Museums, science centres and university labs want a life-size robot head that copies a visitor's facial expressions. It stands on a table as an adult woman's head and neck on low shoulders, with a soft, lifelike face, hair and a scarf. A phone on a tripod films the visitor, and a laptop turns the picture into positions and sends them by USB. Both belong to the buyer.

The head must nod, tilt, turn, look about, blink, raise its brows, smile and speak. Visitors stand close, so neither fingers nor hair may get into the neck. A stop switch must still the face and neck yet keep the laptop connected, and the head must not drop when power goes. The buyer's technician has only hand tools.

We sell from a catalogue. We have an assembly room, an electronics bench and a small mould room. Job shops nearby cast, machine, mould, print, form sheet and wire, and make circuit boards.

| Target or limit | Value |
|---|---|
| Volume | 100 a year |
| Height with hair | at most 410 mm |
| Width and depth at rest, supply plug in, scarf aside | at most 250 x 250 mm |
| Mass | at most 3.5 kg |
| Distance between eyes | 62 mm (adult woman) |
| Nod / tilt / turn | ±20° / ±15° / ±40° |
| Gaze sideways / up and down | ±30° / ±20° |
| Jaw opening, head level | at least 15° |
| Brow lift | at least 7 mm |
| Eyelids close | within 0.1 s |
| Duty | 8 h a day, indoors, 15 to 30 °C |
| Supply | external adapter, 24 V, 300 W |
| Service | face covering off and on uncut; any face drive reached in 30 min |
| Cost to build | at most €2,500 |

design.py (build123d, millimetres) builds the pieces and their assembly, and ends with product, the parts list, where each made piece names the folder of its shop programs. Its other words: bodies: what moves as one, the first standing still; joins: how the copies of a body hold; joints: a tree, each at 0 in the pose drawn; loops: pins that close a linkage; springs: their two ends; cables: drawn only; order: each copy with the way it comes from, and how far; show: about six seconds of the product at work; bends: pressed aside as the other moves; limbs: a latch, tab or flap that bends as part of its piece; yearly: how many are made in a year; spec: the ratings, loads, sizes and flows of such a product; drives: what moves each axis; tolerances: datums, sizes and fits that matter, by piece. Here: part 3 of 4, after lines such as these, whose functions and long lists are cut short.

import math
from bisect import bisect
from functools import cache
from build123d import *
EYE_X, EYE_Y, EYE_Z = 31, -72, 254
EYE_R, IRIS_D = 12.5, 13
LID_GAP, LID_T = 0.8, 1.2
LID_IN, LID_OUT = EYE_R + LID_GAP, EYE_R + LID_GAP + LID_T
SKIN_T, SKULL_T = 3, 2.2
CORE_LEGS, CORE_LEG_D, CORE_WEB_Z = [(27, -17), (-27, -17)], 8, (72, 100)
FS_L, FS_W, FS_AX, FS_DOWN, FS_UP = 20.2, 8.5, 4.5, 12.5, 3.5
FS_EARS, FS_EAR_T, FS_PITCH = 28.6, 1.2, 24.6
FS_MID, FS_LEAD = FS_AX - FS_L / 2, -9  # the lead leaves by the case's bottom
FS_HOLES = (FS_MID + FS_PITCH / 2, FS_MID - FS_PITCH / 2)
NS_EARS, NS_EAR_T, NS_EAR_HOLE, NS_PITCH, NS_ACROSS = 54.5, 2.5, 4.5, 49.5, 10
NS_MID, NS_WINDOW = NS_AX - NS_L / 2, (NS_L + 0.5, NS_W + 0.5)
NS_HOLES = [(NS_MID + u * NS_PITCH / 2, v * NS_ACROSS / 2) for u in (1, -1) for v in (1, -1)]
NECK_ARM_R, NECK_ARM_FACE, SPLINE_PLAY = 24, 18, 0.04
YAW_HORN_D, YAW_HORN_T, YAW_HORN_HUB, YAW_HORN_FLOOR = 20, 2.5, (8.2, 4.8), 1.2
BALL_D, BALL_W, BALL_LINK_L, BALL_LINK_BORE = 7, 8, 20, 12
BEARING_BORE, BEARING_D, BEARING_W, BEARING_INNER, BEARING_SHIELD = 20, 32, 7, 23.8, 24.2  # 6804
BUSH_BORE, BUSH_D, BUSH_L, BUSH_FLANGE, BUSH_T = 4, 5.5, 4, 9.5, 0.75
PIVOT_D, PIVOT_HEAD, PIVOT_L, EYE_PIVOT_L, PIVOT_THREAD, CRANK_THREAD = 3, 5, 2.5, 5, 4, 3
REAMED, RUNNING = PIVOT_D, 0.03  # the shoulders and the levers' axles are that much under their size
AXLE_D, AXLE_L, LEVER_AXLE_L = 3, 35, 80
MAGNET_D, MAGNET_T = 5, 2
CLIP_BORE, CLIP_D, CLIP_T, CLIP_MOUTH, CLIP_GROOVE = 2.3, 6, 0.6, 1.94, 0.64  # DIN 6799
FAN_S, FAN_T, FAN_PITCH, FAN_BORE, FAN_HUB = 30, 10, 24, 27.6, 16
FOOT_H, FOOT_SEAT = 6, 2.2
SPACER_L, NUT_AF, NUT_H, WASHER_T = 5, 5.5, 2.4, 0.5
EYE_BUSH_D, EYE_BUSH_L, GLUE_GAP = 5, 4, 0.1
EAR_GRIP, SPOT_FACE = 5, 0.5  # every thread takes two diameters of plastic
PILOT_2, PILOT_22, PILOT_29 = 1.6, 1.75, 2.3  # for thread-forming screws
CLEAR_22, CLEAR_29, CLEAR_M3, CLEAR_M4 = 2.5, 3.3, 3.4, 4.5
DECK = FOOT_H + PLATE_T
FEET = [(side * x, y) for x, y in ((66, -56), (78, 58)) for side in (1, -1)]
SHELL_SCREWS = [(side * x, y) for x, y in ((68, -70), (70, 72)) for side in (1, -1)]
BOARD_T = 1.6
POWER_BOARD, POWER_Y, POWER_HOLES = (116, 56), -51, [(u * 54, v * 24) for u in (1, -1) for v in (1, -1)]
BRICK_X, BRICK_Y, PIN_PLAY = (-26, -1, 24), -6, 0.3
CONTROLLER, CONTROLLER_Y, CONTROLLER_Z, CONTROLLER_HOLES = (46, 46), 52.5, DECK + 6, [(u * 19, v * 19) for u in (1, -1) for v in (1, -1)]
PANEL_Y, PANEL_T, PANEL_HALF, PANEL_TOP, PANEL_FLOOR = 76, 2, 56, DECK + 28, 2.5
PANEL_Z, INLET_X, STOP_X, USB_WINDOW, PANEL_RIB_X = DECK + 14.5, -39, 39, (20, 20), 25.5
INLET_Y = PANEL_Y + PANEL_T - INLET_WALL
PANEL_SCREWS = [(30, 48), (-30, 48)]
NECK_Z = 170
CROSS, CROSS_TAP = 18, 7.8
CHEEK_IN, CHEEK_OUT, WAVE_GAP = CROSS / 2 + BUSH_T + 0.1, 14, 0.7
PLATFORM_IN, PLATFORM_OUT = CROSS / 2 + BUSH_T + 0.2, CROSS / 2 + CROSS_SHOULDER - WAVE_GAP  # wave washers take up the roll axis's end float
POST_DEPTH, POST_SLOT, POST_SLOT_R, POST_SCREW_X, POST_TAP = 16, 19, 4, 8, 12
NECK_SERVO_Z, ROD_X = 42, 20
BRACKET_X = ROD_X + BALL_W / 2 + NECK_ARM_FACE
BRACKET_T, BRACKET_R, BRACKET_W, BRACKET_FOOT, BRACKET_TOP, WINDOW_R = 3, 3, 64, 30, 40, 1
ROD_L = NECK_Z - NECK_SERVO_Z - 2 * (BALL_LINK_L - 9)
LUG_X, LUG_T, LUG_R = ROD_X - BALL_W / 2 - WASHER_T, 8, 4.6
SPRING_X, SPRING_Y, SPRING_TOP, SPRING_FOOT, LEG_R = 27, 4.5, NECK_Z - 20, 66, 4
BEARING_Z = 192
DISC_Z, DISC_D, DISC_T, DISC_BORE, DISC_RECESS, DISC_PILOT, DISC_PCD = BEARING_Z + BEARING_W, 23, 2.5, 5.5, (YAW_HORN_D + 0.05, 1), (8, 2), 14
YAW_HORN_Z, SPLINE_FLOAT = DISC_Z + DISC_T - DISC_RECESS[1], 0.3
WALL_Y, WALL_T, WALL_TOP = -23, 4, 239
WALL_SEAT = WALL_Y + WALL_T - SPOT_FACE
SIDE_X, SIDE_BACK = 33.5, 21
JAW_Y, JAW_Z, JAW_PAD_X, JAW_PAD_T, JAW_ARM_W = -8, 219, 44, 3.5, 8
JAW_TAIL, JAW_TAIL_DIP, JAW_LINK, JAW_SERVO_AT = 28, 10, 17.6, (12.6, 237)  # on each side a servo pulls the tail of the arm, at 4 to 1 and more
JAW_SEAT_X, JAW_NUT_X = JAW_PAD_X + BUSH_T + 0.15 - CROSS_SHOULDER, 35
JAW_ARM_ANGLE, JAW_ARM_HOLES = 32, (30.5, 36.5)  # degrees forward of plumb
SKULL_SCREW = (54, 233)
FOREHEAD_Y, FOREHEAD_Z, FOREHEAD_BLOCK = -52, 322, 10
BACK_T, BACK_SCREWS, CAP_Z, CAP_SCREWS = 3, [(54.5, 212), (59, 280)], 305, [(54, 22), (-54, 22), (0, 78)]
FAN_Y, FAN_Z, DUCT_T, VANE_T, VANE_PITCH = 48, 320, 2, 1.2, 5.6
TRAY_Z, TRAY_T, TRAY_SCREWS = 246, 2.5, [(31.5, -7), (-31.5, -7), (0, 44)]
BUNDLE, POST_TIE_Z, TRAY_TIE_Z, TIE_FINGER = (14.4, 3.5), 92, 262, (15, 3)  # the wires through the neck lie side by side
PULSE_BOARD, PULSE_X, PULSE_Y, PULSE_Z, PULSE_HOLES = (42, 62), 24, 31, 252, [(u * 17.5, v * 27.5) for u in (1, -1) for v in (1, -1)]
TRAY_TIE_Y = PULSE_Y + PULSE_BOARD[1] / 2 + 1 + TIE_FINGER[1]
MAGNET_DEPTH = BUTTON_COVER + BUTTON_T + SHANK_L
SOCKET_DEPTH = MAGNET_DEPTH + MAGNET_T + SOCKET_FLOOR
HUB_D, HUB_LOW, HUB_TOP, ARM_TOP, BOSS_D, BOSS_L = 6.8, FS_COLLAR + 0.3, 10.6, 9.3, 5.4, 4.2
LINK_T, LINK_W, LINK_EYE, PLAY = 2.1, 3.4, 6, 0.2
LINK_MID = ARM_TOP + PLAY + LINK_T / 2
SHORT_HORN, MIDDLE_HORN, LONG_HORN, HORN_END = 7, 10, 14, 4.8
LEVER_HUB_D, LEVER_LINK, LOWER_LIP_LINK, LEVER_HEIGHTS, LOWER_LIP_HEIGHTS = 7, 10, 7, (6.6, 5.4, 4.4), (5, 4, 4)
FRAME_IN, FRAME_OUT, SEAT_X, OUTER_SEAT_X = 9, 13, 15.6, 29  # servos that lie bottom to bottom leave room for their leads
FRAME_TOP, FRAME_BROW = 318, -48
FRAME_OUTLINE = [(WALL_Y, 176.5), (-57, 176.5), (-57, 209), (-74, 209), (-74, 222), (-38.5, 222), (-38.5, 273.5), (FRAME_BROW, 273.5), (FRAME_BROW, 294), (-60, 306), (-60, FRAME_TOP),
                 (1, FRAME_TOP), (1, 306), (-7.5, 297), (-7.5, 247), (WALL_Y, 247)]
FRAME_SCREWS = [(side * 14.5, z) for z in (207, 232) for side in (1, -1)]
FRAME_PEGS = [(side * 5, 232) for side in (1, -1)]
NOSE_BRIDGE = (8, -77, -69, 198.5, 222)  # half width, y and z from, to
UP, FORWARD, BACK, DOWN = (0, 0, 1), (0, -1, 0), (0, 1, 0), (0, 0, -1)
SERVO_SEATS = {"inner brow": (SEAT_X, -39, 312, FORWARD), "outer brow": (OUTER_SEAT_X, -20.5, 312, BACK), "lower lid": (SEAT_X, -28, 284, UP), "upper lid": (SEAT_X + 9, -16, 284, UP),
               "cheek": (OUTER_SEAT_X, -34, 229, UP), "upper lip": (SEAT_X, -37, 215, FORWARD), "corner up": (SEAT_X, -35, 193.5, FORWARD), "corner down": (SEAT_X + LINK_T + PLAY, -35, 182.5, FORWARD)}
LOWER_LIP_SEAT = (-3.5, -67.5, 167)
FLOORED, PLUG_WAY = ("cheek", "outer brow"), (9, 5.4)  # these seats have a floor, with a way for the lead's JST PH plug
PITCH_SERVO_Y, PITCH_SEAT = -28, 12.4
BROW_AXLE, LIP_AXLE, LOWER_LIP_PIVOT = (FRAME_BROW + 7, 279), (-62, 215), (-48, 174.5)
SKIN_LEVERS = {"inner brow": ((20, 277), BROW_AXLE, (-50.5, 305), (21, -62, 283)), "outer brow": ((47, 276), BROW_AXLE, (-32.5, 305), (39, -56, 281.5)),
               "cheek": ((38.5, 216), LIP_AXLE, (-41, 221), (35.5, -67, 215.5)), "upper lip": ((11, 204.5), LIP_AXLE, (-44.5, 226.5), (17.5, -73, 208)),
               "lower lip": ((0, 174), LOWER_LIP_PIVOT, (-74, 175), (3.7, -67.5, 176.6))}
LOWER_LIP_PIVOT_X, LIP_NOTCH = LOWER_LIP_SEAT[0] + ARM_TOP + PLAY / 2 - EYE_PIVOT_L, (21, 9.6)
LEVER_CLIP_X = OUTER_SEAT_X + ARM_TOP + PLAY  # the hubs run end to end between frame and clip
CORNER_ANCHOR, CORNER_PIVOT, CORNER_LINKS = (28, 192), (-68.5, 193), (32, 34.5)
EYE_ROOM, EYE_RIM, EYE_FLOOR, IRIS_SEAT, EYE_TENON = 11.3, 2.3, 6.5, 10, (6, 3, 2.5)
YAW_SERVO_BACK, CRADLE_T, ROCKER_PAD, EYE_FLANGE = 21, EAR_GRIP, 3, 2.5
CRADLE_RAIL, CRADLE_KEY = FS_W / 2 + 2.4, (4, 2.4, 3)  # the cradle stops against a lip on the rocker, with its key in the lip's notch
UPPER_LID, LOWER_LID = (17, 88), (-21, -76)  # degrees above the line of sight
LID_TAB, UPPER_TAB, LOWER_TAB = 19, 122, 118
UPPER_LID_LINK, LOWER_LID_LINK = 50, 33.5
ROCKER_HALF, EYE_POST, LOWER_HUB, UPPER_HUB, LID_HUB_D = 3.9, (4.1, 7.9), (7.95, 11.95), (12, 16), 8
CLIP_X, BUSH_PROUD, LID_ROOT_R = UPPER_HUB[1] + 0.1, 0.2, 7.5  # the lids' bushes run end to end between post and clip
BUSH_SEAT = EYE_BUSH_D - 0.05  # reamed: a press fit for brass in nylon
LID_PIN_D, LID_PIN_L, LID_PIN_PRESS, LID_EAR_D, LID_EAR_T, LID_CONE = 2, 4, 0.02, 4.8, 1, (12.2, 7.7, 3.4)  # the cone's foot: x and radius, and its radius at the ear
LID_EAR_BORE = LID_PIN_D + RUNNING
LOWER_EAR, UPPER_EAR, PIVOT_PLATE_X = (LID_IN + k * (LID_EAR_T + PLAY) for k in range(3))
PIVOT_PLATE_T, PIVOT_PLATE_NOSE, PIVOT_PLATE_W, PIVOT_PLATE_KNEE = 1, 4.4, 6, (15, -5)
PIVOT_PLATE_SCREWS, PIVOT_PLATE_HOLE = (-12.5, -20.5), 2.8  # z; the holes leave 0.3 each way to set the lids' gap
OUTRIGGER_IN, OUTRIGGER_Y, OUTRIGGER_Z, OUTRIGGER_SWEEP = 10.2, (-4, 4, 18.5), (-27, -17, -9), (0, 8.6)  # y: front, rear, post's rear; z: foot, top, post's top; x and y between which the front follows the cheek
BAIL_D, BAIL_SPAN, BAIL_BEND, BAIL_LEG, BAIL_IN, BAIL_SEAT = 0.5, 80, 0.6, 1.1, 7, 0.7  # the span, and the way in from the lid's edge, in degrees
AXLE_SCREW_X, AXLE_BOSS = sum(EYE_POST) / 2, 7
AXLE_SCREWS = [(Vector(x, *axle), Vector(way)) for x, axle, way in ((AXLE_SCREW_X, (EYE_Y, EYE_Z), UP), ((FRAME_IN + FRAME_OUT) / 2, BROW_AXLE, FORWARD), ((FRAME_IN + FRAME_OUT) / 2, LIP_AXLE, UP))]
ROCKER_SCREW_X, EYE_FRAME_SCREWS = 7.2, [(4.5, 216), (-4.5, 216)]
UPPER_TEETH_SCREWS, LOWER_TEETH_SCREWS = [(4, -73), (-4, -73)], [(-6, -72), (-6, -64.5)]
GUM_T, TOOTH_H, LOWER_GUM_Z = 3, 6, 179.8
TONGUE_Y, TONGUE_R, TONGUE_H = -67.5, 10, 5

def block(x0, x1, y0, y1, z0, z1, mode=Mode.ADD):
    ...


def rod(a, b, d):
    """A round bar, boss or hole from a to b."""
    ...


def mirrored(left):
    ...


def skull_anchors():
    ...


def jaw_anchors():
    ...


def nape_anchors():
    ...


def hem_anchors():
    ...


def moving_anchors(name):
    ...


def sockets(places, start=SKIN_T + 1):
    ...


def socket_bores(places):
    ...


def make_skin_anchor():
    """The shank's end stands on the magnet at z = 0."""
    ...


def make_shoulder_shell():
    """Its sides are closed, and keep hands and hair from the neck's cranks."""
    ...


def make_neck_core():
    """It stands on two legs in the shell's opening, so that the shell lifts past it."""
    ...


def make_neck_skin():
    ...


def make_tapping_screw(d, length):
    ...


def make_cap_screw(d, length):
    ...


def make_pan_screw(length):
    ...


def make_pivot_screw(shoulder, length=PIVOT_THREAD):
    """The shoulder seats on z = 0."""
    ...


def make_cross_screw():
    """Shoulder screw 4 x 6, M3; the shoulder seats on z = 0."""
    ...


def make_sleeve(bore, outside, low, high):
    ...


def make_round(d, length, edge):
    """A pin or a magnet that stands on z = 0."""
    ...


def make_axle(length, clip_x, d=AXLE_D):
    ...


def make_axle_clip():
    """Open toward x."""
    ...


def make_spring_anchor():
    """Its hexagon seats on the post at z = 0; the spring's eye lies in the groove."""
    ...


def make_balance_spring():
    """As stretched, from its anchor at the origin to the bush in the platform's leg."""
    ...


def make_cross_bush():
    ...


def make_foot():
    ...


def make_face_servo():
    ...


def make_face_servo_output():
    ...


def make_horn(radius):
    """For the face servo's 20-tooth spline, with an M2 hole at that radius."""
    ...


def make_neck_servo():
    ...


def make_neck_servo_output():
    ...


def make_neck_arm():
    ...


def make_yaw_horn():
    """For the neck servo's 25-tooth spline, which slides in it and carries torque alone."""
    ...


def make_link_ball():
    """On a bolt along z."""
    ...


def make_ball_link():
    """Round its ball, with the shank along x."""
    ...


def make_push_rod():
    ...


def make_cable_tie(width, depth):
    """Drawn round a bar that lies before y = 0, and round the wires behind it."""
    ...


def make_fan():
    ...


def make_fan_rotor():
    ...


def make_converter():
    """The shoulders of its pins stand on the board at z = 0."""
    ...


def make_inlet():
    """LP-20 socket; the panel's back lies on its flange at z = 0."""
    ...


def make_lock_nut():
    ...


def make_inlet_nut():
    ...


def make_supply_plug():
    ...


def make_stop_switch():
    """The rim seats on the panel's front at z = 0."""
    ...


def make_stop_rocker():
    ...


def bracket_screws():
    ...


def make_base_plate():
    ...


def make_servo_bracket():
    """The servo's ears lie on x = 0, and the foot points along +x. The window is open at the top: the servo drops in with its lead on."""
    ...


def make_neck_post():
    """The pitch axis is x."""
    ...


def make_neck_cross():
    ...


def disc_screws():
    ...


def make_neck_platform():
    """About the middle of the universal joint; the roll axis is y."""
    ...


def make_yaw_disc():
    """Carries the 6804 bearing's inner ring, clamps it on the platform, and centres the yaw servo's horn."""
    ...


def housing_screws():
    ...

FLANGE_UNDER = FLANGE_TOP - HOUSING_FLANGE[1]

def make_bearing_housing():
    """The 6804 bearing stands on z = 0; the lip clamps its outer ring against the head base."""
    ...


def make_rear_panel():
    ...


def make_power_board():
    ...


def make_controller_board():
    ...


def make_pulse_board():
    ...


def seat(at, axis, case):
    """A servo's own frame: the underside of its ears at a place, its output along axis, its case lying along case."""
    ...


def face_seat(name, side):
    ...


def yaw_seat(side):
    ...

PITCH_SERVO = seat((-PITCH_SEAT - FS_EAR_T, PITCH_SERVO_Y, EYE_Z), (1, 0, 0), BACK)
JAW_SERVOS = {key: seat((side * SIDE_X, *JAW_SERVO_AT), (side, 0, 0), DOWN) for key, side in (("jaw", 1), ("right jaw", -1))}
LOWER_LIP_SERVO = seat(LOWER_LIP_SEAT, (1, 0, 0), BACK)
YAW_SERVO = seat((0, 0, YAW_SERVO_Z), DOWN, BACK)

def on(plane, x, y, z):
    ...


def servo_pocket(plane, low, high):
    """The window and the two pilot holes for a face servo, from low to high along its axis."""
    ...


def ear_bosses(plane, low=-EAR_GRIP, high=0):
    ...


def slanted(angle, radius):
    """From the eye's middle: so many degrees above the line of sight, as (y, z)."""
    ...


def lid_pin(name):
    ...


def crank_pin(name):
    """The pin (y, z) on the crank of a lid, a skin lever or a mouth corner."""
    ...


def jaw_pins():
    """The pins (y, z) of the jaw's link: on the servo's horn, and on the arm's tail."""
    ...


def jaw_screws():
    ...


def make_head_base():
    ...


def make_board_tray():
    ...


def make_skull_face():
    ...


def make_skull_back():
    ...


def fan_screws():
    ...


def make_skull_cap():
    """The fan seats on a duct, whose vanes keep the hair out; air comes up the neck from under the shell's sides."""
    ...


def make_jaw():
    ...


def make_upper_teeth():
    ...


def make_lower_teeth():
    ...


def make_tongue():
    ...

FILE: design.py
# ---- Face frame, cranks, levers and links
def make_face_frame():
    half, front, rear, low, high = NOSE_BRIDGE
    with BuildPart() as frame:
        for side in (1, -1):
            with BuildSketch(Plane.YZ.offset(side * FRAME_IN)):
                Polygon(*FRAME_OUTLINE[::-1], align=None)
            extrude(amount=side * (FRAME_OUT - FRAME_IN))
            for name, (x, *_) in SERVO_SEATS.items():
                plane = face_seat(name, side)
                add(Solid.make_box(FS_EARS + 0.6, FS_W, x - FRAME_IN, plane.shift_origin(on(plane, FS_MID - FS_EARS / 2 - 0.3, -FS_W / 2, 0)).offset(FRAME_IN - x)))
        add(ear_bosses(PITCH_SERVO, FS_EAR_T, FS_EAR_T + EAR_GRIP))
        block(-half, half, front, rear, low, high)
        block(-FRAME_IN, FRAME_IN, FRAME_OUTLINE[3][0], rear, FRAME_OUTLINE[3][1], high)
        block(-FRAME_OUT, FRAME_OUT, FOREHEAD_Y, FOREHEAD_Y + FOREHEAD_BLOCK, FRAME_TOP - 0.5, FOREHEAD_Z + 4)
        block(-FRAME_IN, FRAME_IN, WALL_Y - 5, WALL_Y + 5, FRAME_TOP - 4, FRAME_TOP)
        block(-FRAME_IN, FRAME_IN, WALL_Y - 3, WALL_Y, 226, 238)
        block(-FRAME_IN, FRAME_IN, WALL_Y - 3, WALL_Y, FRAME_OUTLINE[0][1], FRAME_OUTLINE[0][1] + 12)
        add([rod((x, WALL_Y - 7, z), (x, WALL_Y, z), 6.6) for x, z in FRAME_SCREWS] + [rod((x, WALL_Y, z), (x, WALL_Y + 3, z), 3) for x, z in FRAME_PEGS])
        for side in (1, -1):
            for name, (x, *_) in SERVO_SEATS.items():
                plane = face_seat(name, side)
                add(servo_pocket(plane, -FS_DOWN - 0.3 if name in FLOORED else FRAME_IN - x, 0), mode=Mode.SUBTRACT)
                if name in FLOORED:
                    with BuildSketch(plane.shift_origin(on(plane, FS_LEAD, 0, 0))):
                        Rectangle(*PLUG_WAY)
                    extrude(amount=FRAME_IN - x, mode=Mode.SUBTRACT)
        with Locations(PITCH_SERVO.shift_origin(on(PITCH_SERVO, FS_MID, 0, 0))):
            Box(FS_EARS + 0.6, FS_W + 0.6, 2 * FS_EAR_T, mode=Mode.SUBTRACT)
        holes = servo_pocket(PITCH_SERVO, 0, FS_EAR_T + EAR_GRIP)
        holes += [rod((FRAME_IN, PITCH_SERVO_Y, z), (FRAME_OUT, PITCH_SERVO_Y, z), 5.6) for z in (EYE_Z, EYE_Z + MIDDLE_HORN)]  # ways for the driver
        holes += [rod((x, WALL_Y - 7, z), (x, WALL_Y, z), PILOT_29) for x, z in FRAME_SCREWS] + [rod((0, FOREHEAD_Y, FOREHEAD_Z), (0, 0, FOREHEAD_Z), CLEAR_29)]
        holes += [rod((-FRAME_OUT, *axle), (FRAME_OUT, *axle), REAMED) for axle in (BROW_AXLE, LIP_AXLE)] + [rod(at, at + way * AXLE_BOSS, PILOT_2) for at, way in AXLE_SCREWS[1:]]
        holes += [rod((x, front, z), (x, front + 6.5, z), PILOT_22) for x, z in EYE_FRAME_SCREWS] + [rod((x, y, low), (x, y, low + 6), PILOT_22) for x, y in UPPER_TEETH_SCREWS]
        add(holes, mode=Mode.SUBTRACT)
    return frame.part


def jaw_shank():
    """About the jaw's axis, with z = 0 on the side of the head base."""
    face = JAW_PAD_X - SIDE_X
    with BuildPart() as arm:
        with BuildSketch(Plane.XY.offset(HUB_LOW)):
            Circle(BUSH_FLANGE / 2 + 1)
            with Locations((JAW_ARM_HOLES[1] / 2, 0)):
                SlotCenterToCenter(JAW_ARM_HOLES[1], JAW_ARM_W)
            Circle(BUSH_D / 2, mode=Mode.SUBTRACT)
        extrude(amount=face - HUB_LOW)
        add([rod((r, 0, face - EAR_GRIP), (r, 0, face), BOSS_D) for r in JAW_ARM_HOLES])
        add([rod((r, 0, 0), (r, 0, face), PILOT_22) for r in JAW_ARM_HOLES], mode=Mode.SUBTRACT)
    return arm.part


def make_jaw_lever():
    """The left arm, with the tail that the link pulls."""
    turn = 90 + JAW_ARM_ANGLE - JAW_TAIL_DIP
    pin, web = Vector(JAW_TAIL, 0).rotate(Axis.Z, turn), JAW_ARM_HOLES[0] - BOSS_D
    with BuildPart() as lever:
        add(jaw_shank())
        with BuildSketch(Plane.XY.offset(HUB_LOW)):
            SlotCenterPoint(pin / 2, pin, JAW_ARM_W)
            Polygon((0, 0), (web, 0), (web, JAW_ARM_W / 2), (pin.X, pin.Y), align=None)
            Circle(BUSH_D / 2, mode=Mode.SUBTRACT)
        extrude(amount=ARM_TOP - HUB_LOW)
        add(rod((pin.X, pin.Y, ARM_TOP - BOSS_L), (pin.X, pin.Y, ARM_TOP), JAW_ARM_W))
        add(rod(pin, (pin.X, pin.Y, ARM_TOP), PILOT_2), mode=Mode.SUBTRACT)
    return lever.part


def make_jaw_arm():
    """The right arm, with its tail."""
    with BuildPart() as arm:
        add(make_jaw_lever())
        mirror(about=Plane.XZ, mode=Mode.REPLACE)
    return arm.part


def make_link(length, bore=PIVOT_D + PLAY):
    with BuildPart() as link:
        with BuildSketch():
            with Locations((length / 2, 0)):
                Rectangle(length, LINK_W)
            with Locations((0, 0), (length, 0)):
                Circle(LINK_EYE / 2)
                Circle(bore / 2, mode=Mode.SUBTRACT)
        extrude(amount=LINK_T / 2, both=True)
    return link.part


def make_left_corner_up_link():
    """From its crank to the five-bar's knee, where the other link lies on its outer face, and on to the mouth corner's socket."""
    face, crank, knee, anchors = SERVO_SEATS["corner down"][0] + ARM_TOP, Vector(crank_pin("corner up")), Vector(CORNER_PIVOT), moving_anchors("corner up")[:1]
    end = on(anchors[0], 0, 0, SOCKET_DEPTH)
    with BuildPart() as link:
        with BuildSketch(Plane.YZ.offset(face)):
            SlotCenterPoint((crank + knee) / 2, knee, LINK_W)
            with Locations(crank):
                Circle(LINK_EYE / 2)
                Circle((PIVOT_D + PLAY) / 2, mode=Mode.SUBTRACT)
        extrude(amount=-LINK_T)
        with BuildSketch(Plane.YZ.offset(face)):
            SlotCenterPoint((knee + Vector(end.Y, end.Z)) / 2, knee, BOSS_D)
        extrude(amount=-BOSS_L)
        add(sockets(anchors, SKIN_T))
        add([rod((face - BOSS_L, *CORNER_PIVOT), (face, *CORNER_PIVOT), PILOT_2), *socket_bores(anchors)], mode=Mode.SUBTRACT)
    return link.part


def make_right_corner_up_link():
    return mirrored(make_left_corner_up_link())


def lever_hub(name):
    """The x of the two ends of a left lever's hub."""
    if name == "lower lip":
        return LOWER_LIP_PIVOT_X + PLAY / 2, LOWER_LIP_SEAT[0] + ARM_TOP
    x = SERVO_SEATS[name][0]
    return PLAY + (FRAME_OUT if x == SEAT_X else SEAT_X + ARM_TOP), x + ARM_TOP


def make_lever(name):
    """A left skin lever in its place: a long hub, a tail in the plane of its servo's horn, and an arm that bends over to its socket."""
    (_, pivot, pin, knee), anchors, short = SKIN_LEVERS[name], moving_anchors(name)[:1], name == "lower lip"
    near, face = lever_hub(name)
    with BuildPart() as lever:
        for at, high in zip(((face - BOSS_L / 2, *pivot), knee, on(anchors[0], 0, 0, SOCKET_DEPTH - MAGNET_T)), LOWER_LIP_HEIGHTS if short else LEVER_HEIGHTS):
            with BuildSketch(Plane(at, x_dir=(1, 0, 0), z_dir=FORWARD)):
                Rectangle(BOSS_L, high)
        loft(ruled=True)
        if not short:
            with BuildSketch(Plane.YZ.offset(face)):
                SlotCenterPoint((Vector(pivot) + Vector(pin)) / 2, pin, BOSS_D)
            extrude(amount=-BOSS_L)
        add([rod((near, *pivot), (face, *pivot), LINK_EYE if short else LEVER_HUB_D), rod((face - BOSS_L, *pin), (face, *pin), BOSS_D), *sockets(anchors, SKIN_T)])
        add([rod((near, *pivot), (face, *pivot), REAMED), rod((face - 2 * BOSS_L, *pin), (face, *pin), PILOT_2), *socket_bores(anchors)], mode=Mode.SUBTRACT)
        add(rod((face, *pivot), (face + BOSS_L, *pivot), LEVER_HUB_D + 1), mode=Mode.SUBTRACT)  # room for the clip
    return lever.part


def make_right_lever(name):
    return mirrored(make_lever(name))


# ---- Eyes; each piece lies about its eye's middle, or about the middle between the eyes
def make_eyeball():
    width, high, deep = EYE_TENON
    top = -LINK_T / 2 - PLAY
    with BuildPart() as room:
        Sphere(EYE_ROOM, rotation=(90, 0, 0))
        add(rod((0, 0, 0), (0, EYE_R, 0), 2 * EYE_ROOM))
        block(-20, 20, -20, -EYE_FLOOR, -20, 20, Mode.SUBTRACT)
    with BuildPart() as ball:
        Sphere(EYE_R, rotation=(90, 0, 0))
        block(-20, 20, EYE_RIM, 20, -20, 20, Mode.SUBTRACT)
        add([room.part, rod((0, -IRIS_SEAT, 0), (0, -20, 0), IRIS_D + 0.1)], mode=Mode.SUBTRACT)
        block(-width / 2 - 0.1, width / 2 + 0.1, -EYE_FLOOR - deep, 0, top - high - 0.1, top + 0.1, Mode.SUBTRACT)
    return ball.part


def make_iris():
    with BuildPart() as iris:
        Sphere(EYE_R, rotation=(90, 0, 0))
        add(rod((0, -IRIS_SEAT, 0), (0, -20, 0), IRIS_D), mode=Mode.INTERSECT)
    return iris.part


def make_left_eye_carrier():
    width, high, deep = EYE_TENON
    top = -LINK_T / 2 - PLAY
    with BuildPart() as carrier:
        block(-width / 2, width / 2, -EYE_FLOOR - deep, -1, top - high, top)
        block(0, SHORT_HORN, -2.2, 2.2, top - high, top)
        add([rod((0, 0, top - high), (0, 0, CARRIER_TOP), 6.4), rod((SHORT_HORN, 0, top - BOSS_L), (SHORT_HORN, 0, top), BOSS_D)])
        add([rod((0, 0, -8), (0, 0, 8), REAMED), rod((SHORT_HORN, 0, -8), (SHORT_HORN, 0, 8), PILOT_2)], mode=Mode.SUBTRACT)
    return carrier.part


def make_right_eye_carrier():
    return mirrored(make_left_eye_carrier())


EYE_POST_TOP = -LINK_T / 2 - PLAY - EYE_TENON[1] - 0.1
CARRIER_TOP = EYE_POST_TOP + EYE_PIVOT_L - 0.15


def make_eye_cradle():
    top, front, (wide, deep, _) = -LINK_MID, YAW_SERVO_BACK - CRADLE_RAIL, CRADLE_KEY
    with BuildPart() as cradle:
        with BuildSketch(Plane.XY.offset(top)):
            with Locations((0, YAW_SERVO_BACK)):
                RectangleRounded(2 * (EYE_X + FS_HOLES[0] + 2.6), 2 * CRADLE_RAIL, 2)
        extrude(amount=-CRADLE_T)
        block(-wide / 2, wide / 2, front - deep, front, top - CRADLE_T, top - PLAY)
        chamfer(cradle.edges().filter_by(Axis.Z).group_by(Axis.Y)[0], 0.5)
        for side in (1, -1):
            with BuildSketch(Plane.YZ.offset(side * EYE_X)):
                Polygon((0, EYE_POST_TOP - 0.6), (0, -9), (7, -9), (15, top - CRADLE_T), (16, top - CRADLE_T), (16, top), (9, EYE_POST_TOP - 0.6), align=None)
            extrude(amount=2.2, both=True)
            add(rod((side * EYE_X, 0, -9), (side * EYE_X, 0, EYE_POST_TOP), BOSS_D))
            add([rod((side * EYE_X, 0, -10), (side * EYE_X, 0, 0), PILOT_2), rod((side * ROCKER_SCREW_X, YAW_SERVO_BACK, top), (side * ROCKER_SCREW_X, YAW_SERVO_BACK, -20), PILOT_22),
                 *servo_pocket(seat((side * EYE_X, YAW_SERVO_BACK, top), UP, (-side, 0, 0)), -CRADLE_T, 0)], mode=Mode.SUBTRACT)
    return cradle.part


PITCH_LINK_X = on(PITCH_SERVO, 0, 0, LINK_MID).X


def make_eye_rocker():
    pad, arm = -LINK_MID, PITCH_LINK_X + LINK_T / 2 + PLAY
    half, front, (wide, deep, high) = ROCKER_SCREW_X + 3, YAW_SERVO_BACK - CRADLE_RAIL, CRADLE_KEY
    with BuildPart() as rocker:
        with BuildSketch(Plane.YZ):
            Circle(4)
            Polygon((0, -3), (14, pad), (17, pad), (17, pad + 4), (2, 3), align=None)
        extrude(amount=ROCKER_HALF, both=True)
        with BuildSketch(Plane.YZ.offset(arm)):
            with Locations((0, MIDDLE_HORN / 2)):
                SlotCenterToCenter(MIDDLE_HORN, BOSS_D, rotation=90)
            with Locations((0, MIDDLE_HORN)):
                Circle(PILOT_2 / 2, mode=Mode.SUBTRACT)
        extrude(amount=BOSS_L)
        with BuildSketch(Plane.XY.offset(pad)):
            with Locations((0, YAW_SERVO_BACK - 0.5)):
                RectangleRounded(2 * half, 9, 2)
            with Locations(*((side * ROCKER_SCREW_X, YAW_SERVO_BACK) for side in (1, -1))):
                Circle(CLEAR_22 / 2, mode=Mode.SUBTRACT)
        extrude(amount=ROCKER_PAD)
        block(-half, half, front - deep, YAW_SERVO_BACK - 2, pad, pad + ROCKER_PAD)
        block(-half, half, front - deep, front, pad - high, pad)
        block(-wide / 2 - 0.05, wide / 2 + 0.05, front - deep, front, pad - high, pad, Mode.SUBTRACT)
        add(rod((-10, 0, 0), (10, 0, 0), BUSH_SEAT), mode=Mode.SUBTRACT)
    return rocker.part


def make_eye_frame():
    """Two posts carry the axle, and an outrigger under each eye carries the lids' outer pivot."""
    front, top = NOSE_BRIDGE[1] - EYE_Y, NOSE_BRIDGE[4] - EYE_Z
    (fore, rear, end), (foot, beam, post), inner, outer = OUTRIGGER_Y, OUTRIGGER_Z, EYE_X + OUTRIGGER_IN, EYE_X + PIVOT_PLATE_X
    with BuildPart() as frame:
        with BuildSketch(Plane.XY.offset(foot)):
            Polygon((0, fore), (EYE_X + OUTRIGGER_SWEEP[0], fore), (inner + 1, fore + 4.5), (outer, OUTRIGGER_SWEEP[1]), (outer, end), (inner, end), (inner, rear + 1), (inner - 1, rear), (0, rear), align=None)
        extrude(amount=beam - foot)
        block(inner, outer, OUTRIGGER_SWEEP[1] + 1, end, beam, post)
        add([rod((inner, PIVOT_PLATE_KNEE[0], z), (outer, PIVOT_PLATE_KNEE[0], z), PILOT_22) for z in PIVOT_PLATE_SCREWS], mode=Mode.SUBTRACT)
        mirror(about=Plane.YZ)
        for side in (1, -1):
            with BuildSketch(Plane.YZ.offset(side * EYE_POST[0])):
                Circle(4.2)
                Polygon((-4, 0), (front - EYE_FLANGE, top), (3, top), (4, 0), align=None)
            extrude(amount=side * (EYE_POST[1] - EYE_POST[0]))
        block(*EYE_POST, -2.4, 2.4, 0, AXLE_BOSS)
        block(-EYE_POST[1], EYE_POST[1], front, 3, top, top + 6)
        block(-EYE_POST[1], EYE_POST[1], front - EYE_FLANGE, front, top - 10, top + 6)
        add([rod((-10, 0, 0), (10, 0, 0), REAMED), rod((AXLE_SCREW_X, 0, 0), (AXLE_SCREW_X, 0, AXLE_BOSS), PILOT_2)], mode=Mode.SUBTRACT)
        add([rod((x, front - EYE_FLANGE, z - EYE_Z), (x, front, z - EYE_Z), CLEAR_22) for x, z in EYE_FRAME_SCREWS], mode=Mode.SUBTRACT)
    return frame.part


def pivot_plate_outline(grown=0):
    """Seen from the side, about the pin."""
    knee, foot = Vector(PIVOT_PLATE_KNEE), Vector(PIVOT_PLATE_KNEE[0], PIVOT_PLATE_SCREWS[1])
    with BuildSketch() as outline:
        SlotCenterPoint(knee / 2, knee, PIVOT_PLATE_NOSE + 2 * grown)
        SlotCenterPoint((knee + foot) / 2, foot, PIVOT_PLATE_W + 2 * grown)
        fillet(outline.vertices().sort_by_distance(knee - Vector(PIVOT_PLATE_W, PIVOT_PLATE_NOSE) / 2)[0], 3)
    return outline.sketch


def make_pivot_plate():
    with BuildPart() as plate:
        with BuildSketch():
            add(pivot_plate_outline())
            Circle((LID_PIN_D - LID_PIN_PRESS) / 2, mode=Mode.SUBTRACT)
            with Locations(*((PIVOT_PLATE_KNEE[0], z) for z in PIVOT_PLATE_SCREWS)):
                Circle(PIVOT_PLATE_HOLE / 2, mode=Mode.SUBTRACT)
        extrude(amount=PIVOT_PLATE_T / 2, both=True)
    return plate.part


def sector(x0, x1, inner, outer, a, b):
    """Part of a ring about the eyes' axis, between two angles above the line of sight."""
    with BuildPart() as part:
        with BuildSketch(Plane.YZ.offset(x0)):
            Polygon((0, 0), *(slanted(a + (b - a) * k / 4, 2 * outer) for k in range(5)), align=None)
            Circle(outer, mode=Mode.INTERSECT)
            if inner:
                Circle(inner, mode=Mode.SUBTRACT)
        extrude(amount=x1 - x0)
    return part.part


def bail_place(angles):
    """From the eye's middle: x runs along the lid's axis, and y to the middle of the bail."""
    way = Vector(0, *slanted(angles[0] + math.copysign(BAIL_IN, angles[0]), 1))
    return Location(Plane((0, 0, 0), x_dir=(1, 0, 0), z_dir=Vector(1, 0, 0).cross(way)))


def bail_line(leg=BAIL_LEG):
    first, last = (Vector(0, 1).rotate(Axis.Z, way * BAIL_SPAN / 2) for way in (-1, 1))
    with BuildLine() as line:
        Line(first * (LID_OUT - leg), first * LID_OUT)
        ThreePointArc(first * LID_OUT, (0, LID_OUT), last * LID_OUT)
        Line(last * LID_OUT, last * (LID_OUT - leg))
        fillet(line.vertices().sort_by(Axis.Y)[-2:], BAIL_BEND)
    return line.wire()


def make_lid_bail(d=BAIL_D, leg=BAIL_LEG):
    """The skin's lid margin is bonded to this wire, which lies in a groove of the lid and springs into two holes."""
    path = bail_line(leg)
    with BuildPart() as bail:
        with BuildSketch(Plane(path @ 0, x_dir=(0, 0, 1), z_dir=path % 0)):
            Circle(d / 2)
        sweep(path=path)
    return bail.part


def lid_shell(angles):
    with BuildPart() as shell:
        Sphere(LID_OUT, rotation=(0, 0, 90))
        if angles == UPPER_LID:
            foot, wide, narrow = LID_CONE
            add(Solid.make_cone(wide, narrow, UPPER_EAR + LID_EAR_T - foot, Plane.YZ.offset(foot)))
        add(sector(-20, 20, 0, 20, *angles), mode=Mode.INTERSECT)
        add(bail_place(angles) * make_lid_bail(BAIL_SEAT, 2 * LID_T), mode=Mode.SUBTRACT)
    return shell.part


def lid_ear(x):
    return rod((x, 0, 0), (x + LID_EAR_T, 0, 0), LID_EAR_D)


def make_left_upper_lid():
    near, far = UPPER_HUB[0] + BUSH_PROUD - EYE_X, UPPER_HUB[1] - BUSH_PROUD - EYE_X
    face = SERVO_SEATS["upper lid"][0] + ARM_TOP - EYE_X
    tip = slanted(UPPER_TAB, LID_TAB)
    with BuildPart() as lid:
        add([lid_shell(UPPER_LID), lid_ear(UPPER_EAR), rod((near, 0, 0), (far, 0, 0), LID_HUB_D), sector(near, 2 - EYE_R, 0, LID_ROOT_R, UPPER_LID[0] + 1, UPPER_LID[1] - 1)])
        add(rod((0, 0, 0), (UPPER_EAR, 0, 0), LID_EAR_D + 0.6), mode=Mode.SUBTRACT)
        with BuildSketch(Plane.YZ.offset(face)):
            Polygon(slanted(68, LID_IN + 0.5), (0, LID_IN + 0.2), (tip[0], tip[1] - 2.2), (tip[0], tip[1] + 2.4), slanted(86, LID_OUT + 2.5), align=None)
            with Locations(tip):
                Circle(BOSS_D / 2)
                Circle(PILOT_2 / 2, mode=Mode.SUBTRACT)
        extrude(amount=-BOSS_L)
        Sphere(LID_IN, rotation=(0, 0, 90), mode=Mode.SUBTRACT)
        add([rod((near, 0, 0), (0, 0, 0), BUSH_SEAT), rod((far, 0, 0), (0, 0, 0), CLIP_D + 0.6), rod((0, 0, 0), (20, 0, 0), LID_EAR_BORE)], mode=Mode.SUBTRACT)
    return lid.part


def make_left_lower_lid():
    near, far = LOWER_HUB[0] + BUSH_PROUD - EYE_X, LOWER_HUB[1] - BUSH_PROUD - EYE_X
    face = SERVO_SEATS["lower lid"][0] + ARM_TOP - EYE_X
    tip = slanted(LOWER_TAB, LID_TAB)
    with BuildPart() as lid:
        add([lid_shell(LOWER_LID), lid_ear(LOWER_EAR), sector(near, 2 - EYE_R, LID_HUB_D / 2, LID_ROOT_R, LOWER_LID[0] - 1, LOWER_LID[1] + 1)])
        add([rod((near, 0, 0), (0, 0, 0), LID_HUB_D + 0.8), rod((LOWER_EAR + LID_EAR_T, 0, 0), (20, 0, 0), 2 * LID_EAR_D)], mode=Mode.SUBTRACT)
        with BuildSketch(Plane.YZ.offset(near)):
            Circle(LID_HUB_D / 2 + 0.8)
            with Locations(Location((tip[0] / 2, tip[1] / 2), 180 - LOWER_TAB)):
                Rectangle(LID_TAB, 4)
        extrude(amount=far - near)
        add(rod((near, *tip), (face, *tip), BOSS_D))
        Sphere(LID_IN, rotation=(0, 0, 90), mode=Mode.SUBTRACT)
        add([rod((near, 0, 0), (far, 0, 0), BUSH_SEAT), rod((face - 5, *tip), (face, *tip), PILOT_2), rod((0, 0, 0), (20, 0, 0), LID_EAR_BORE)], mode=Mode.SUBTRACT)
    return lid.part


def make_right_upper_lid():
    return mirrored(make_left_upper_lid())


def make_right_lower_lid():
    return mirrored(make_left_lower_lid())


# ---- Where the moving pieces sit
HANDS = {"left": 1, "right": -1}
ACROSS = (1, 0, 0)


def both(names):
    return [(f"{hand} {name}", name, side) for name in names for hand, side in HANDS.items()]


def facing(at, way):
    return Location(Plane(at, z_dir=way))


def pointing(plane, point):
    """The plane, turned about its axis until x points at the point."""
    way = Vector(point) - plane.origin
    return Plane(plane.origin, x_dir=way - plane.z_dir * way.dot(plane.z_dir), z_dir=plane.z_dir)


def eye(side):
    return Vector(side * EYE_X, EYE_Y, EYE_Z)


FACE_SERVOS = {**{key: face_seat(name, side) for key, name, side in both(SERVO_SEATS)}, **{key: yaw_seat(side) for key, _, side in both(["eye yaw"])},
               **JAW_SERVOS, "eye pitch": PITCH_SERVO, "lower lip": LOWER_LIP_SERVO}
NECK_SERVOS = {**{hand: seat((side * BRACKET_X, 0, NECK_SERVO_Z), (-side, 0, 0), BACK) for hand, side in HANDS.items()}, "yaw": YAW_SERVO}


def crank_face(key, y, z):
    return Vector(on(FACE_SERVOS[key], 0, 0, ARM_TOP).X, y, z)


AXLE_LEVERS = {key: name for key, name, _ in both(list(SKIN_LEVERS)[:-1])}
LEVERS = {**AXLE_LEVERS, "lower lip": "lower lip"}
# Each linkage: the pin on its crank and the pin on what it moves, both on the face that the pivot screw seats on.
LINKAGES = {**{key: (on(yaw_seat(side), SHORT_HORN, 0, ARM_TOP), on(yaw_seat(side), SHORT_HORN, 0, ARM_TOP) - Vector(0, YAW_SERVO_BACK, 0)) for key, _, side in both(["eye yaw"])},
            "eye pitch": (crank_face("eye pitch", PITCH_SERVO_Y, EYE_Z + MIDDLE_HORN), Vector(PITCH_LINK_X + LINK_T / 2 + PLAY, EYE_Y, EYE_Z + MIDDLE_HORN)),
            **{key: (crank_face(key, *crank_pin(name)), crank_face(key, *lid_pin(name))) for key, name, _ in both(["upper lid", "lower lid"])},
            **{key: (crank_face(key, *crank_pin(name)), crank_face(key, *CORNER_PIVOT)) for key, name, _ in both(["corner up", "corner down"])},
            **{key: tuple(crank_face(key, *pin) for pin in jaw_pins()) for key in JAW_SERVOS},
            **{key: (crank_face(key, *crank_pin(name)), crank_face(key, *SKIN_LEVERS[name][2])) for key, name in LEVERS.items()}}
# The screws on which the links turn: their seat, and the way that the head points.
CRANK_PINS = {key: (pins[0], FACE_SERVOS[key].z_dir) for key, pins in LINKAGES.items()}
DRIVEN_PINS = {key: (LINKAGES[key][1], FACE_SERVOS[key].z_dir * (-1 if key == "eye pitch" else 1)) for key in LINKAGES if "corner up" not in key}


def horn(key):
    """Where a servo's horn lies."""
    return Location(pointing(FACE_SERVOS[key], LINKAGES[key][0]))


def jaw_arm_place(side):
    return Location(pointing(Plane((side * SIDE_X, JAW_Y, JAW_Z), z_dir=(side, 0, 0)), (0, *jaw_screws()[0])))


def across(x, y, z, way=1):
    """A left and a right place that face outward, or with way -1 inward."""
    return [facing((side * x, y, z), (side * way, 0, 0)) for side in (1, -1)]


def link_place(key):
    (start, end), axis = LINKAGES[key], FACE_SERVOS[key].z_dir
    return Location(pointing(Plane(start + axis * (LINK_MID - ARM_TOP), z_dir=axis), end))


def ear_screws(key):
    plane = FACE_SERVOS[key]
    return [facing(on(plane, x, 0, 0), -plane.z_dir) if key == "eye pitch" else facing(on(plane, x, 0, FS_EAR_T), plane.z_dir) for x in FS_HOLES]


def neck_horn(key):
    return Location(NECK_SERVOS[key]) * Rot(0, 0, 0 if key == "yaw" else 180)


def rod_end(side, z):
    return Location(Plane((side * ROD_X, NECK_ARM_R, z), x_dir=UP if z < NECK_Z else DOWN, z_dir=ACROSS))


ROD_ENDS = [(side, z) for side in (1, -1) for z in (NECK_SERVO_Z, NECK_Z)]
CROSS_WAYS = [Vector(way) for way in (ACROSS, (-1, 0, 0), BACK, FORWARD)]
NECK, EYES, JAW = Vector(0, 0, NECK_Z), eye(0), Vector(0, JAW_Y, JAW_Z)
FAN_PLACE = Location((0, FAN_Y, FAN_Z), (180, 0, 0))
INLET_PLACE = Location(Plane((INLET_X, INLET_Y, PANEL_Z), x_dir=ACROSS, z_dir=BACK))
STOP_PLACE = Location(Plane((STOP_X, PANEL_Y + PANEL_T, PANEL_Z), x_dir=ACROSS, z_dir=BACK))
EYE_BUSHES = {key: ({"rocker": 0, "lower lid": LOWER_HUB[0], "upper lid": UPPER_HUB[0]}[name], side) for key, name, side in both(["rocker", "lower lid", "upper lid"])}
EYE_YAWS, LIDS = ([key for key in LINKAGES if word in key] for word in ("yaw", "lid"))
HORNS = {"Short horn": [*EYE_YAWS, *JAW_SERVOS, *LEVERS], "Middle horn": ["eye pitch", *(key for key in LINKAGES if "corner" in key)], "Long horn": LIDS}
# Each skin anchor: the piece that has its socket, the skin that has its head, and its place.
ANCHORS = [(piece, skin, place) for piece, skin, places in (("Skull face", "Face skin", skull_anchors()), ("Jaw", "Face skin", jaw_anchors()),
                                                            ("Skull back", "Nape skin", nape_anchors()), ("Neck core", "Neck skin", hem_anchors())) for place in places]
ANCHORS += [(f"{key.capitalize()} lever", "Face skin", moving_anchors(name)[key.startswith("right")]) for key, name in LEVERS.items()]
ANCHORS += [(f"{hand.capitalize()} corner up link", "Face skin", place) for hand, place in zip(HANDS, moving_anchors("corner up"))]
AXLE_CLIPS = [(side, x, axle) for x, axle in ((CLIP_X, (EYE_Y, EYE_Z)), (LEVER_CLIP_X, BROW_AXLE), (LEVER_CLIP_X, LIP_AXLE)) for side in (1, -1)]


if __name__ == "__main__":
    face_servo, face_output, neck_servo, neck_output = make_face_servo(), make_face_servo_output(), make_neck_servo(), make_neck_servo_output()
    ear_screw, small_screw, long_screw, screw_9, screw_16, screw_19 = (make_tapping_screw(*size) for size in ((2, 6), (2.2, 6.5), (2.2, 8), (2.9, 9.5), (2.9, 16), (2.9, 19)))
    m3x6, m3x8, m3x12, m3x20, m4x16 = (make_cap_screw(*size) for size in ((3, 6), (3, 8), (3, 12), (3, 20), (4, 16)))
    horn_screw, crank_screw, pivot_screw, eye_pivot, cross_screw = make_pan_screw(5), make_pivot_screw(PIVOT_L, CRANK_THREAD), make_pivot_screw(PIVOT_L), make_pivot_screw(EYE_PIVOT_L), make_cross_screw()
    foot, bracket, bush, neck_arm, push_rod, ball, ball_link = make_foot(), make_servo_bracket(), make_cross_bush(), make_neck_arm(), make_push_rod(), make_link_ball(), make_ball_link()
    spacer, wave_washer, lock_nut, pulse_board = make_sleeve(3.2, 6, 0, SPACER_L), make_sleeve(4.2, 7, 0, WAVE_GAP), make_lock_nut(), make_pulse_board()
    short_horn, middle_horn, long_horn, eyeball, iris = make_horn(SHORT_HORN), make_horn(MIDDLE_HORN), make_horn(LONG_HORN), make_eyeball(), make_iris()
    anchor, spring, clip, converter = make_spring_anchor(), make_balance_spring(), make_axle_clip(), make_converter()
    eye_link, upper_link, lower_link, lever_link, corner_stay = make_link(YAW_SERVO_BACK, REAMED), make_link(UPPER_LID_LINK), make_link(LOWER_LID_LINK), make_link(LEVER_LINK, REAMED), make_link(CORNER_LINKS[1])
    washer, eye_bush = make_sleeve(3.2, 7, 0, WASHER_T), make_sleeve(AXLE_D + RUNNING, EYE_BUSH_D, 0, EYE_BUSH_L)
    lever_axle, skin_anchor, magnet = make_axle(LEVER_AXLE_L, LEVER_CLIP_X, AXLE_D - RUNNING), make_skin_anchor(), make_round(MAGNET_D, MAGNET_T, 0.15)
    pivot_plate, lid_pivot, bail = make_pivot_plate(), make_round(LID_PIN_D, LID_PIN_L, 0.2), make_lid_bail()
    jaw_link, lower_gum = make_link(JAW_LINK), LOWER_GUM_Z + GUM_T
    assembly = Compound(children=[
        Location((0, 0, FOOT_H)) * make_base_plate(),  # Base plate-1
        *[Location((x, y, FOOT_H)) * foot for x, y in FEET],  # Foot
        *[facing((x, y, FOOT_H - FOOT_SEAT), DOWN) * m3x8 for x, y in FEET],  # Foot screw
        Location(NECK) * make_neck_post(),  # Neck post-1
        *[facing((side * POST_SCREW_X, 0, FOOT_H), DOWN) * m4x16 for side in (1, -1)],  # Post screw

        *[Location((side * BRACKET_X, -NS_MID, DECK), (0, 0, 90 - 90 * side)) * bracket for side in (1, -1)],  # Servo bracket
        *[Location((x, y, DECK + BRACKET_T)) * m3x8 for x, y in bracket_screws()],  # Bracket screw
        *[Location(plane) * neck_servo for plane in NECK_SERVOS.values()],  # Neck servo
        *[neck_horn(key) * neck_output for key in NECK_SERVOS],  # Neck servo output
        *[Location(NECK_SERVOS[hand]) * Location((x, y, NS_EAR_T)) * washer for hand in HANDS for x, y in NS_HOLES],  # Washer
        *[Location(NECK_SERVOS[hand]) * Location((x, y, NS_EAR_T + WASHER_T)) * m3x6 for hand in HANDS for x, y in NS_HOLES],  # Neck servo screw
        *[neck_horn(hand) * neck_arm for hand in HANDS],  # Neck arm
        *[neck_horn(hand) * Location((0, 0, NECK_ARM_FACE)) * m3x6 for hand in HANDS],  # Neck arm screw
        *[Location((side * ROD_X, NECK_ARM_R, (NECK_Z + NECK_SERVO_Z + ROD_L) / 2)) * push_rod for side in (1, -1)],  # Push rod
        *[rod_end(side, z) * ball_link for side, z in ROD_ENDS],  # Ball link
        *[rod_end(side, z) * facing((BALL_LINK_L, 0, 0), ACROSS) * lock_nut for side, z in ROD_ENDS],  # Lock nut
        *[rod_end(side, z) * ball for side, z in ROD_ENDS],  # Link ball
        *[place * m3x12 for place in across(ROD_X - BALL_W / 2, NECK_ARM_R, NECK_SERVO_Z, -1)],  # Ball screw
        *[place * m3x20 for place in across(ROD_X + BALL_W / 2, NECK_ARM_R, NECK_Z)],  # Lug bolt
        *[place * washer for place in across(LUG_X, NECK_ARM_R, NECK_Z) + across(LUG_X - LUG_T, NECK_ARM_R, NECK_Z, -1)],  # Lug washer
        *[place * lock_nut for place in across(LUG_X - LUG_T - WASHER_T, NECK_ARM_R, NECK_Z, -1)],  # Lug nut
        Location(NECK) * make_neck_cross(),  # Neck cross-1
        *[facing(NECK + way * (CHEEK_IN if way.X else PLATFORM_IN), -way) * bush for way in CROSS_WAYS],  # Cross bush
        *[facing(NECK + way * CROSS / 2, way) * cross_screw for way in CROSS_WAYS],  # Cross screw
        *[facing(NECK + way * PLATFORM_OUT, way) * wave_washer for way in CROSS_WAYS[2:]],  # Wave washer
        Location(NECK) * make_neck_platform(),  # Neck platform-1
        *[place * eye_bush for place in across(SPRING_X - EYE_BUSH_L / 2, SPRING_Y, SPRING_TOP)],  # Leg bush
        *[place * anchor for place in across(CHEEK_OUT, SPRING_Y, SPRING_FOOT)],  # Anchor stud
        *[Location((side * SPRING_X, SPRING_Y, SPRING_FOOT)) * spring for side in (1, -1)],  # Balance spring
        Location((0, 0, BEARING_Z)) * make_sleeve(BEARING_BORE, BEARING_INNER, 0, BEARING_W),  # Bearing inner ring-1
        Location((0, 0, BEARING_Z)) * make_sleeve(BEARING_SHIELD, BEARING_D, 0, BEARING_W),  # Bearing outer ring-1
        Location((0, 0, BEARING_Z)) * make_bearing_housing(),  # Bearing housing-1
        *[facing((x, y, BEARING_Z + FLANGE_UNDER), DOWN) * long_screw for x, y in housing_screws()],  # Housing screw
        Location((0, 0, DISC_Z), (0, 0, -90)) * make_yaw_disc(),  # Yaw disc-1
        Location((0, 0, YAW_HORN_Z), (0, 0, -90)) * make_yaw_horn(),  # Yaw horn-1
        *[Location((x, y, YAW_HORN_Z + YAW_HORN_T)) * screw_19 for x, y in disc_screws()],  # Disc screw
        *[Location(on(YAW_SERVO, x, y, 0)) * washer for x, y in NS_HOLES],  # Yaw servo washer
        *[Location(on(YAW_SERVO, x, y, -WASHER_T)) * screw_9 for x, y in NS_HOLES],  # Yaw servo screw
        *[Location((x, y + POWER_Y, DECK)) * spacer for x, y in POWER_HOLES],  # Spacer
        Location((0, POWER_Y, DECK + SPACER_L)) * make_power_board(),  # Power board-1
        *[Location((x, POWER_Y + BRICK_Y, DECK + SPACER_L + BOARD_T)) * converter for x in BRICK_X],  # Converter
        *[Location((x, y + POWER_Y, DECK + SPACER_L + BOARD_T)) * m3x12 for x, y in POWER_HOLES],  # Power board screw
        make_rear_panel(),  # Rear panel-1
        *[facing((x, y, FOOT_H), DOWN) * screw_16 for x, y in PANEL_SCREWS],  # Panel screw
        Location((0, CONTROLLER_Y, CONTROLLER_Z)) * make_controller_board(),  # Controller board-1
        *[Location((x, y + CONTROLLER_Y, CONTROLLER_Z + BOARD_T)) * small_screw for x, y in CONTROLLER_HOLES],  # Controller screw
        INLET_PLACE * make_inlet(),  # Inlet-1
        INLET_PLACE * make_inlet_nut(),  # Inlet nut-1
        INLET_PLACE * make_supply_plug(),  # Supply plug-1
        STOP_PLACE * make_stop_switch(),  # Stop switch-1
        STOP_PLACE * make_stop_rocker(),  # Stop rocker-1
        Location((0, POST_DEPTH / 2, POST_TIE_Z)) * make_cable_tie(2 * CHEEK_OUT, POST_DEPTH),  # Post tie-1
        make_neck_core(),  # Neck core-1
        *[facing((x, y, FOOT_H), DOWN) * screw_16 for x, y in CORE_LEGS],  # Core screw
        make_shoulder_shell(),  # Shoulder shell-1
        *[facing((x, y, FOOT_H), DOWN) * screw_16 for x, y in SHELL_SCREWS],  # Shell screw
        make_neck_skin(),  # Neck skin-1
        make_head_base(),  # Head base-1
        make_face_frame(),  # Face frame-1
        *[facing((x, WALL_SEAT, z), BACK) * screw_9 for x, z in FRAME_SCREWS],  # Frame screw
        *[Location(plane) * face_servo for plane in FACE_SERVOS.values()],  # Face servo
        *[horn(key) * face_output for key in FACE_SERVOS],  # Face servo output
        *[place * ear_screw for key in FACE_SERVOS for place in ear_screws(key)],  # Ear screw
        *[horn(key) * Location((0, 0, HUB_TOP)) * horn_screw for key in FACE_SERVOS],  # Horn screw
        *[horn(key) * short_horn for key in HORNS["Short horn"]],  # Short horn
        *[horn(key) * middle_horn for key in HORNS["Middle horn"]],  # Middle horn
        *[horn(key) * long_horn for key in HORNS["Long horn"]],  # Long horn
        *[facing((0, *axle), ACROSS) * lever_axle for axle in (BROW_AXLE, LIP_AXLE)],  # Lever axle
        make_lever("inner brow"),  # Left inner brow lever-1
        make_right_lever("inner brow"),  # Right inner brow lever-1
        make_lever("outer brow"),  # Left outer brow lever-1
        make_right_lever("outer brow"),  # Right outer brow lever-1
        make_lever("cheek"),  # Left cheek lever-1
        make_right_lever("cheek"),  # Right cheek lever-1
        make_lever("upper lip"),  # Left upper lip lever-1
        make_right_lever("upper lip"),  # Right upper lip lever-1
        make_lever("lower lip"),  # Lower lip lever-1
        facing((LOWER_LIP_PIVOT_X, *LOWER_LIP_PIVOT), ACROSS) * eye_pivot,  # Lip pivot-1
        *[link_place(key) * lever_link for key in AXLE_LEVERS],  # Lever link
        link_place("lower lip") * make_link(LOWER_LIP_LINK, REAMED),  # Lower lip link-1
        *[link_place(f"{hand} eye yaw") * eye_link for hand in HANDS],  # Eye yaw link
        link_place("eye pitch") * make_link(PITCH_SERVO_Y - EYE_Y, REAMED),  # Eye pitch link-1
        *[link_place(f"{hand} upper lid") * upper_link for hand in HANDS],  # Upper lid link
        *[link_place(f"{hand} lower lid") * lower_link for hand in HANDS],  # Lower lid link
        make_left_corner_up_link(),  # Left corner up link-1
        make_right_corner_up_link(),  # Right corner up link-1
        *[link_place(f"{hand} corner down") * corner_stay for hand in HANDS],  # Corner down link
        *[facing(*pin) * crank_screw for pin in CRANK_PINS.values()],  # Crank pin
        *[facing(*pin) * pivot_screw for pin in DRIVEN_PINS.values()],  # Link pin
        Location(EYES) * make_eye_frame(),  # Eye frame-1
        *[facing((x, NOSE_BRIDGE[1] - EYE_FLANGE, z), FORWARD) * long_screw for x, z in EYE_FRAME_SCREWS],  # Eye frame screw
        facing(EYES, ACROSS) * make_axle(AXLE_L, CLIP_X),  # Eye axle-1
        *[Location(Plane((side * x, *axle), x_dir=FORWARD, z_dir=(side, 0, 0))) * clip for side, x, axle in AXLE_CLIPS],  # Axle clip
        *[facing(at + way * (AXLE_D / 2 + 6), way) * ear_screw for at, way in AXLE_SCREWS],  # Axle screw
        *[facing(EYES + Vector(side * x, 0, 0), (side, 0, 0)) * eye_bush for x, side in EYE_BUSHES.values()],  # Eye bush
        Location(EYES) * make_eye_rocker(),  # Eye rocker-1
        Location(EYES) * make_eye_cradle(),  # Eye cradle-1
        *[Location(EYES + Vector(side * ROCKER_SCREW_X, YAW_SERVO_BACK, ROCKER_PAD - LINK_MID)) * long_screw for side in (1, -1)],  # Rocker screw
        Location(eye(1)) * make_left_eye_carrier(),  # Left eye carrier-1
        Location(eye(-1)) * make_right_eye_carrier(),  # Right eye carrier-1
        *[Location(eye(side) + Vector(0, 0, EYE_POST_TOP)) * eye_pivot for side in (1, -1)],  # Eye pivot
        *[Location(eye(side)) * eyeball for side in (1, -1)],  # Eyeball
        *[Location(eye(side)) * iris for side in (1, -1)],  # Iris
        Location(eye(1)) * make_left_upper_lid(),  # Left upper lid-1
        Location(eye(-1)) * make_right_upper_lid(),  # Right upper lid-1
        Location(eye(1)) * make_left_lower_lid(),  # Left lower lid-1
        Location(eye(-1)) * make_right_lower_lid(),  # Right lower lid-1
        *[Location(eye(side)) * bail_place(angles) * bail for angles in (UPPER_LID, LOWER_LID) for side in (1, -1)],  # Lid bail
        *[Location(Plane(eye(side) + Vector(side * (PIVOT_PLATE_X + PIVOT_PLATE_T / 2), 0, 0), x_dir=BACK, z_dir=ACROSS)) * pivot_plate for side in (1, -1)],  # Pivot plate
        *[place * lid_pivot for place in across(EYE_X + LOWER_EAR, EYE_Y, EYE_Z)],  # Lid pin
        *[place * small_screw for z in PIVOT_PLATE_SCREWS for place in across(EYE_X + PIVOT_PLATE_X + PIVOT_PLATE_T, EYE_Y + PIVOT_PLATE_KNEE[0], EYE_Z + z)],  # Pivot plate screw
        Location((0, 0, NOSE_BRIDGE[3])) * make_upper_teeth(),  # Upper teeth-1
        *[facing((x, y, NOSE_BRIDGE[3] - GUM_T), DOWN) * long_screw for x, y in UPPER_TEETH_SCREWS],  # Upper teeth screw
        jaw_arm_place(1) * make_jaw_lever(),  # Jaw lever-1
        jaw_arm_place(-1) * make_jaw_arm(),  # Jaw arm-1
        *[link_place(key) * jaw_link for key in JAW_SERVOS],  # Jaw link
        *[place * bush for place in across(JAW_PAD_X, JAW_Y, JAW_Z)],  # Jaw bush
        *[place * cross_screw for place in across(JAW_SEAT_X, JAW_Y, JAW_Z)],  # Jaw pivot
        *[place * washer for place in across(JAW_SEAT_X, JAW_Y, JAW_Z, -1)],  # Jaw washer
        *[place * lock_nut for place in across(JAW_NUT_X, JAW_Y, JAW_Z, -1)],  # Jaw nut
        make_jaw(),  # Jaw-1
        *[facing((side * (JAW_PAD_X + JAW_PAD_T), y, z), (side, 0, 0)) * long_screw for side in (1, -1) for y, z in jaw_screws()],  # Jaw screw
        Location((0, 0, LOWER_GUM_Z)) * make_lower_teeth(),  # Lower teeth-1
        *[Location((x, y, lower_gum)) * long_screw for x, y in LOWER_TEETH_SCREWS],  # Lower teeth screw
        Location((0, TONGUE_Y, lower_gum)) * make_tongue(),  # Tongue-1
        make_board_tray(),  # Board tray-1
        *[Location((x, y, TRAY_Z + TRAY_T)) * long_screw for x, y in TRAY_SCREWS],  # Tray screw
        *[Location((side * PULSE_X, PULSE_Y, PULSE_Z), (0, 0, 90 - 90 * side)) * pulse_board for side in (1, -1)],  # Pulse board
        *[Location((side * PULSE_X + x, PULSE_Y + y, PULSE_Z + BOARD_T)) * small_screw for side in (1, -1) for x, y in PULSE_HOLES],  # Pulse board screw
        Location((0, TRAY_TIE_Y, TRAY_TIE_Z)) * make_cable_tie(*TIE_FINGER),  # Tray tie-1
        make_skull_face(),  # Skull face-1
        *[facing((side * SKULL_SCREW[0], WALL_SEAT, SKULL_SCREW[1]), BACK) * screw_9 for side in (1, -1)],  # Skull screw
        facing((0, FOREHEAD_Y + FOREHEAD_BLOCK, FOREHEAD_Z), BACK) * screw_16,  # Forehead screw-1
        make_skull_back(),  # Skull back-1
        *[facing((side * x, 3, z), BACK) * screw_9 for x, z in BACK_SCREWS for side in (1, -1)],  # Back screw
        make_skull_cap(),  # Skull cap-1
        *[Location((x, y, CAP_Z + 3)) * screw_9 for x, y in CAP_SCREWS],  # Cap screw
        FAN_PLACE * make_fan(),  # Fan-1
        FAN_PLACE * make_fan_rotor(),  # Fan rotor-1
        *[facing((x, y, FAN_Z - FAN_T), DOWN) * screw_16 for x, y in fan_screws()],  # Fan screw
        *[Location(place.offset(MAGNET_DEPTH)) * magnet for _, _, place in ANCHORS],  # Magnet
        *[facing(on(place, 0, 0, MAGNET_DEPTH), -place.z_dir) * skin_anchor for _, _, place in ANCHORS],  # Skin anchor
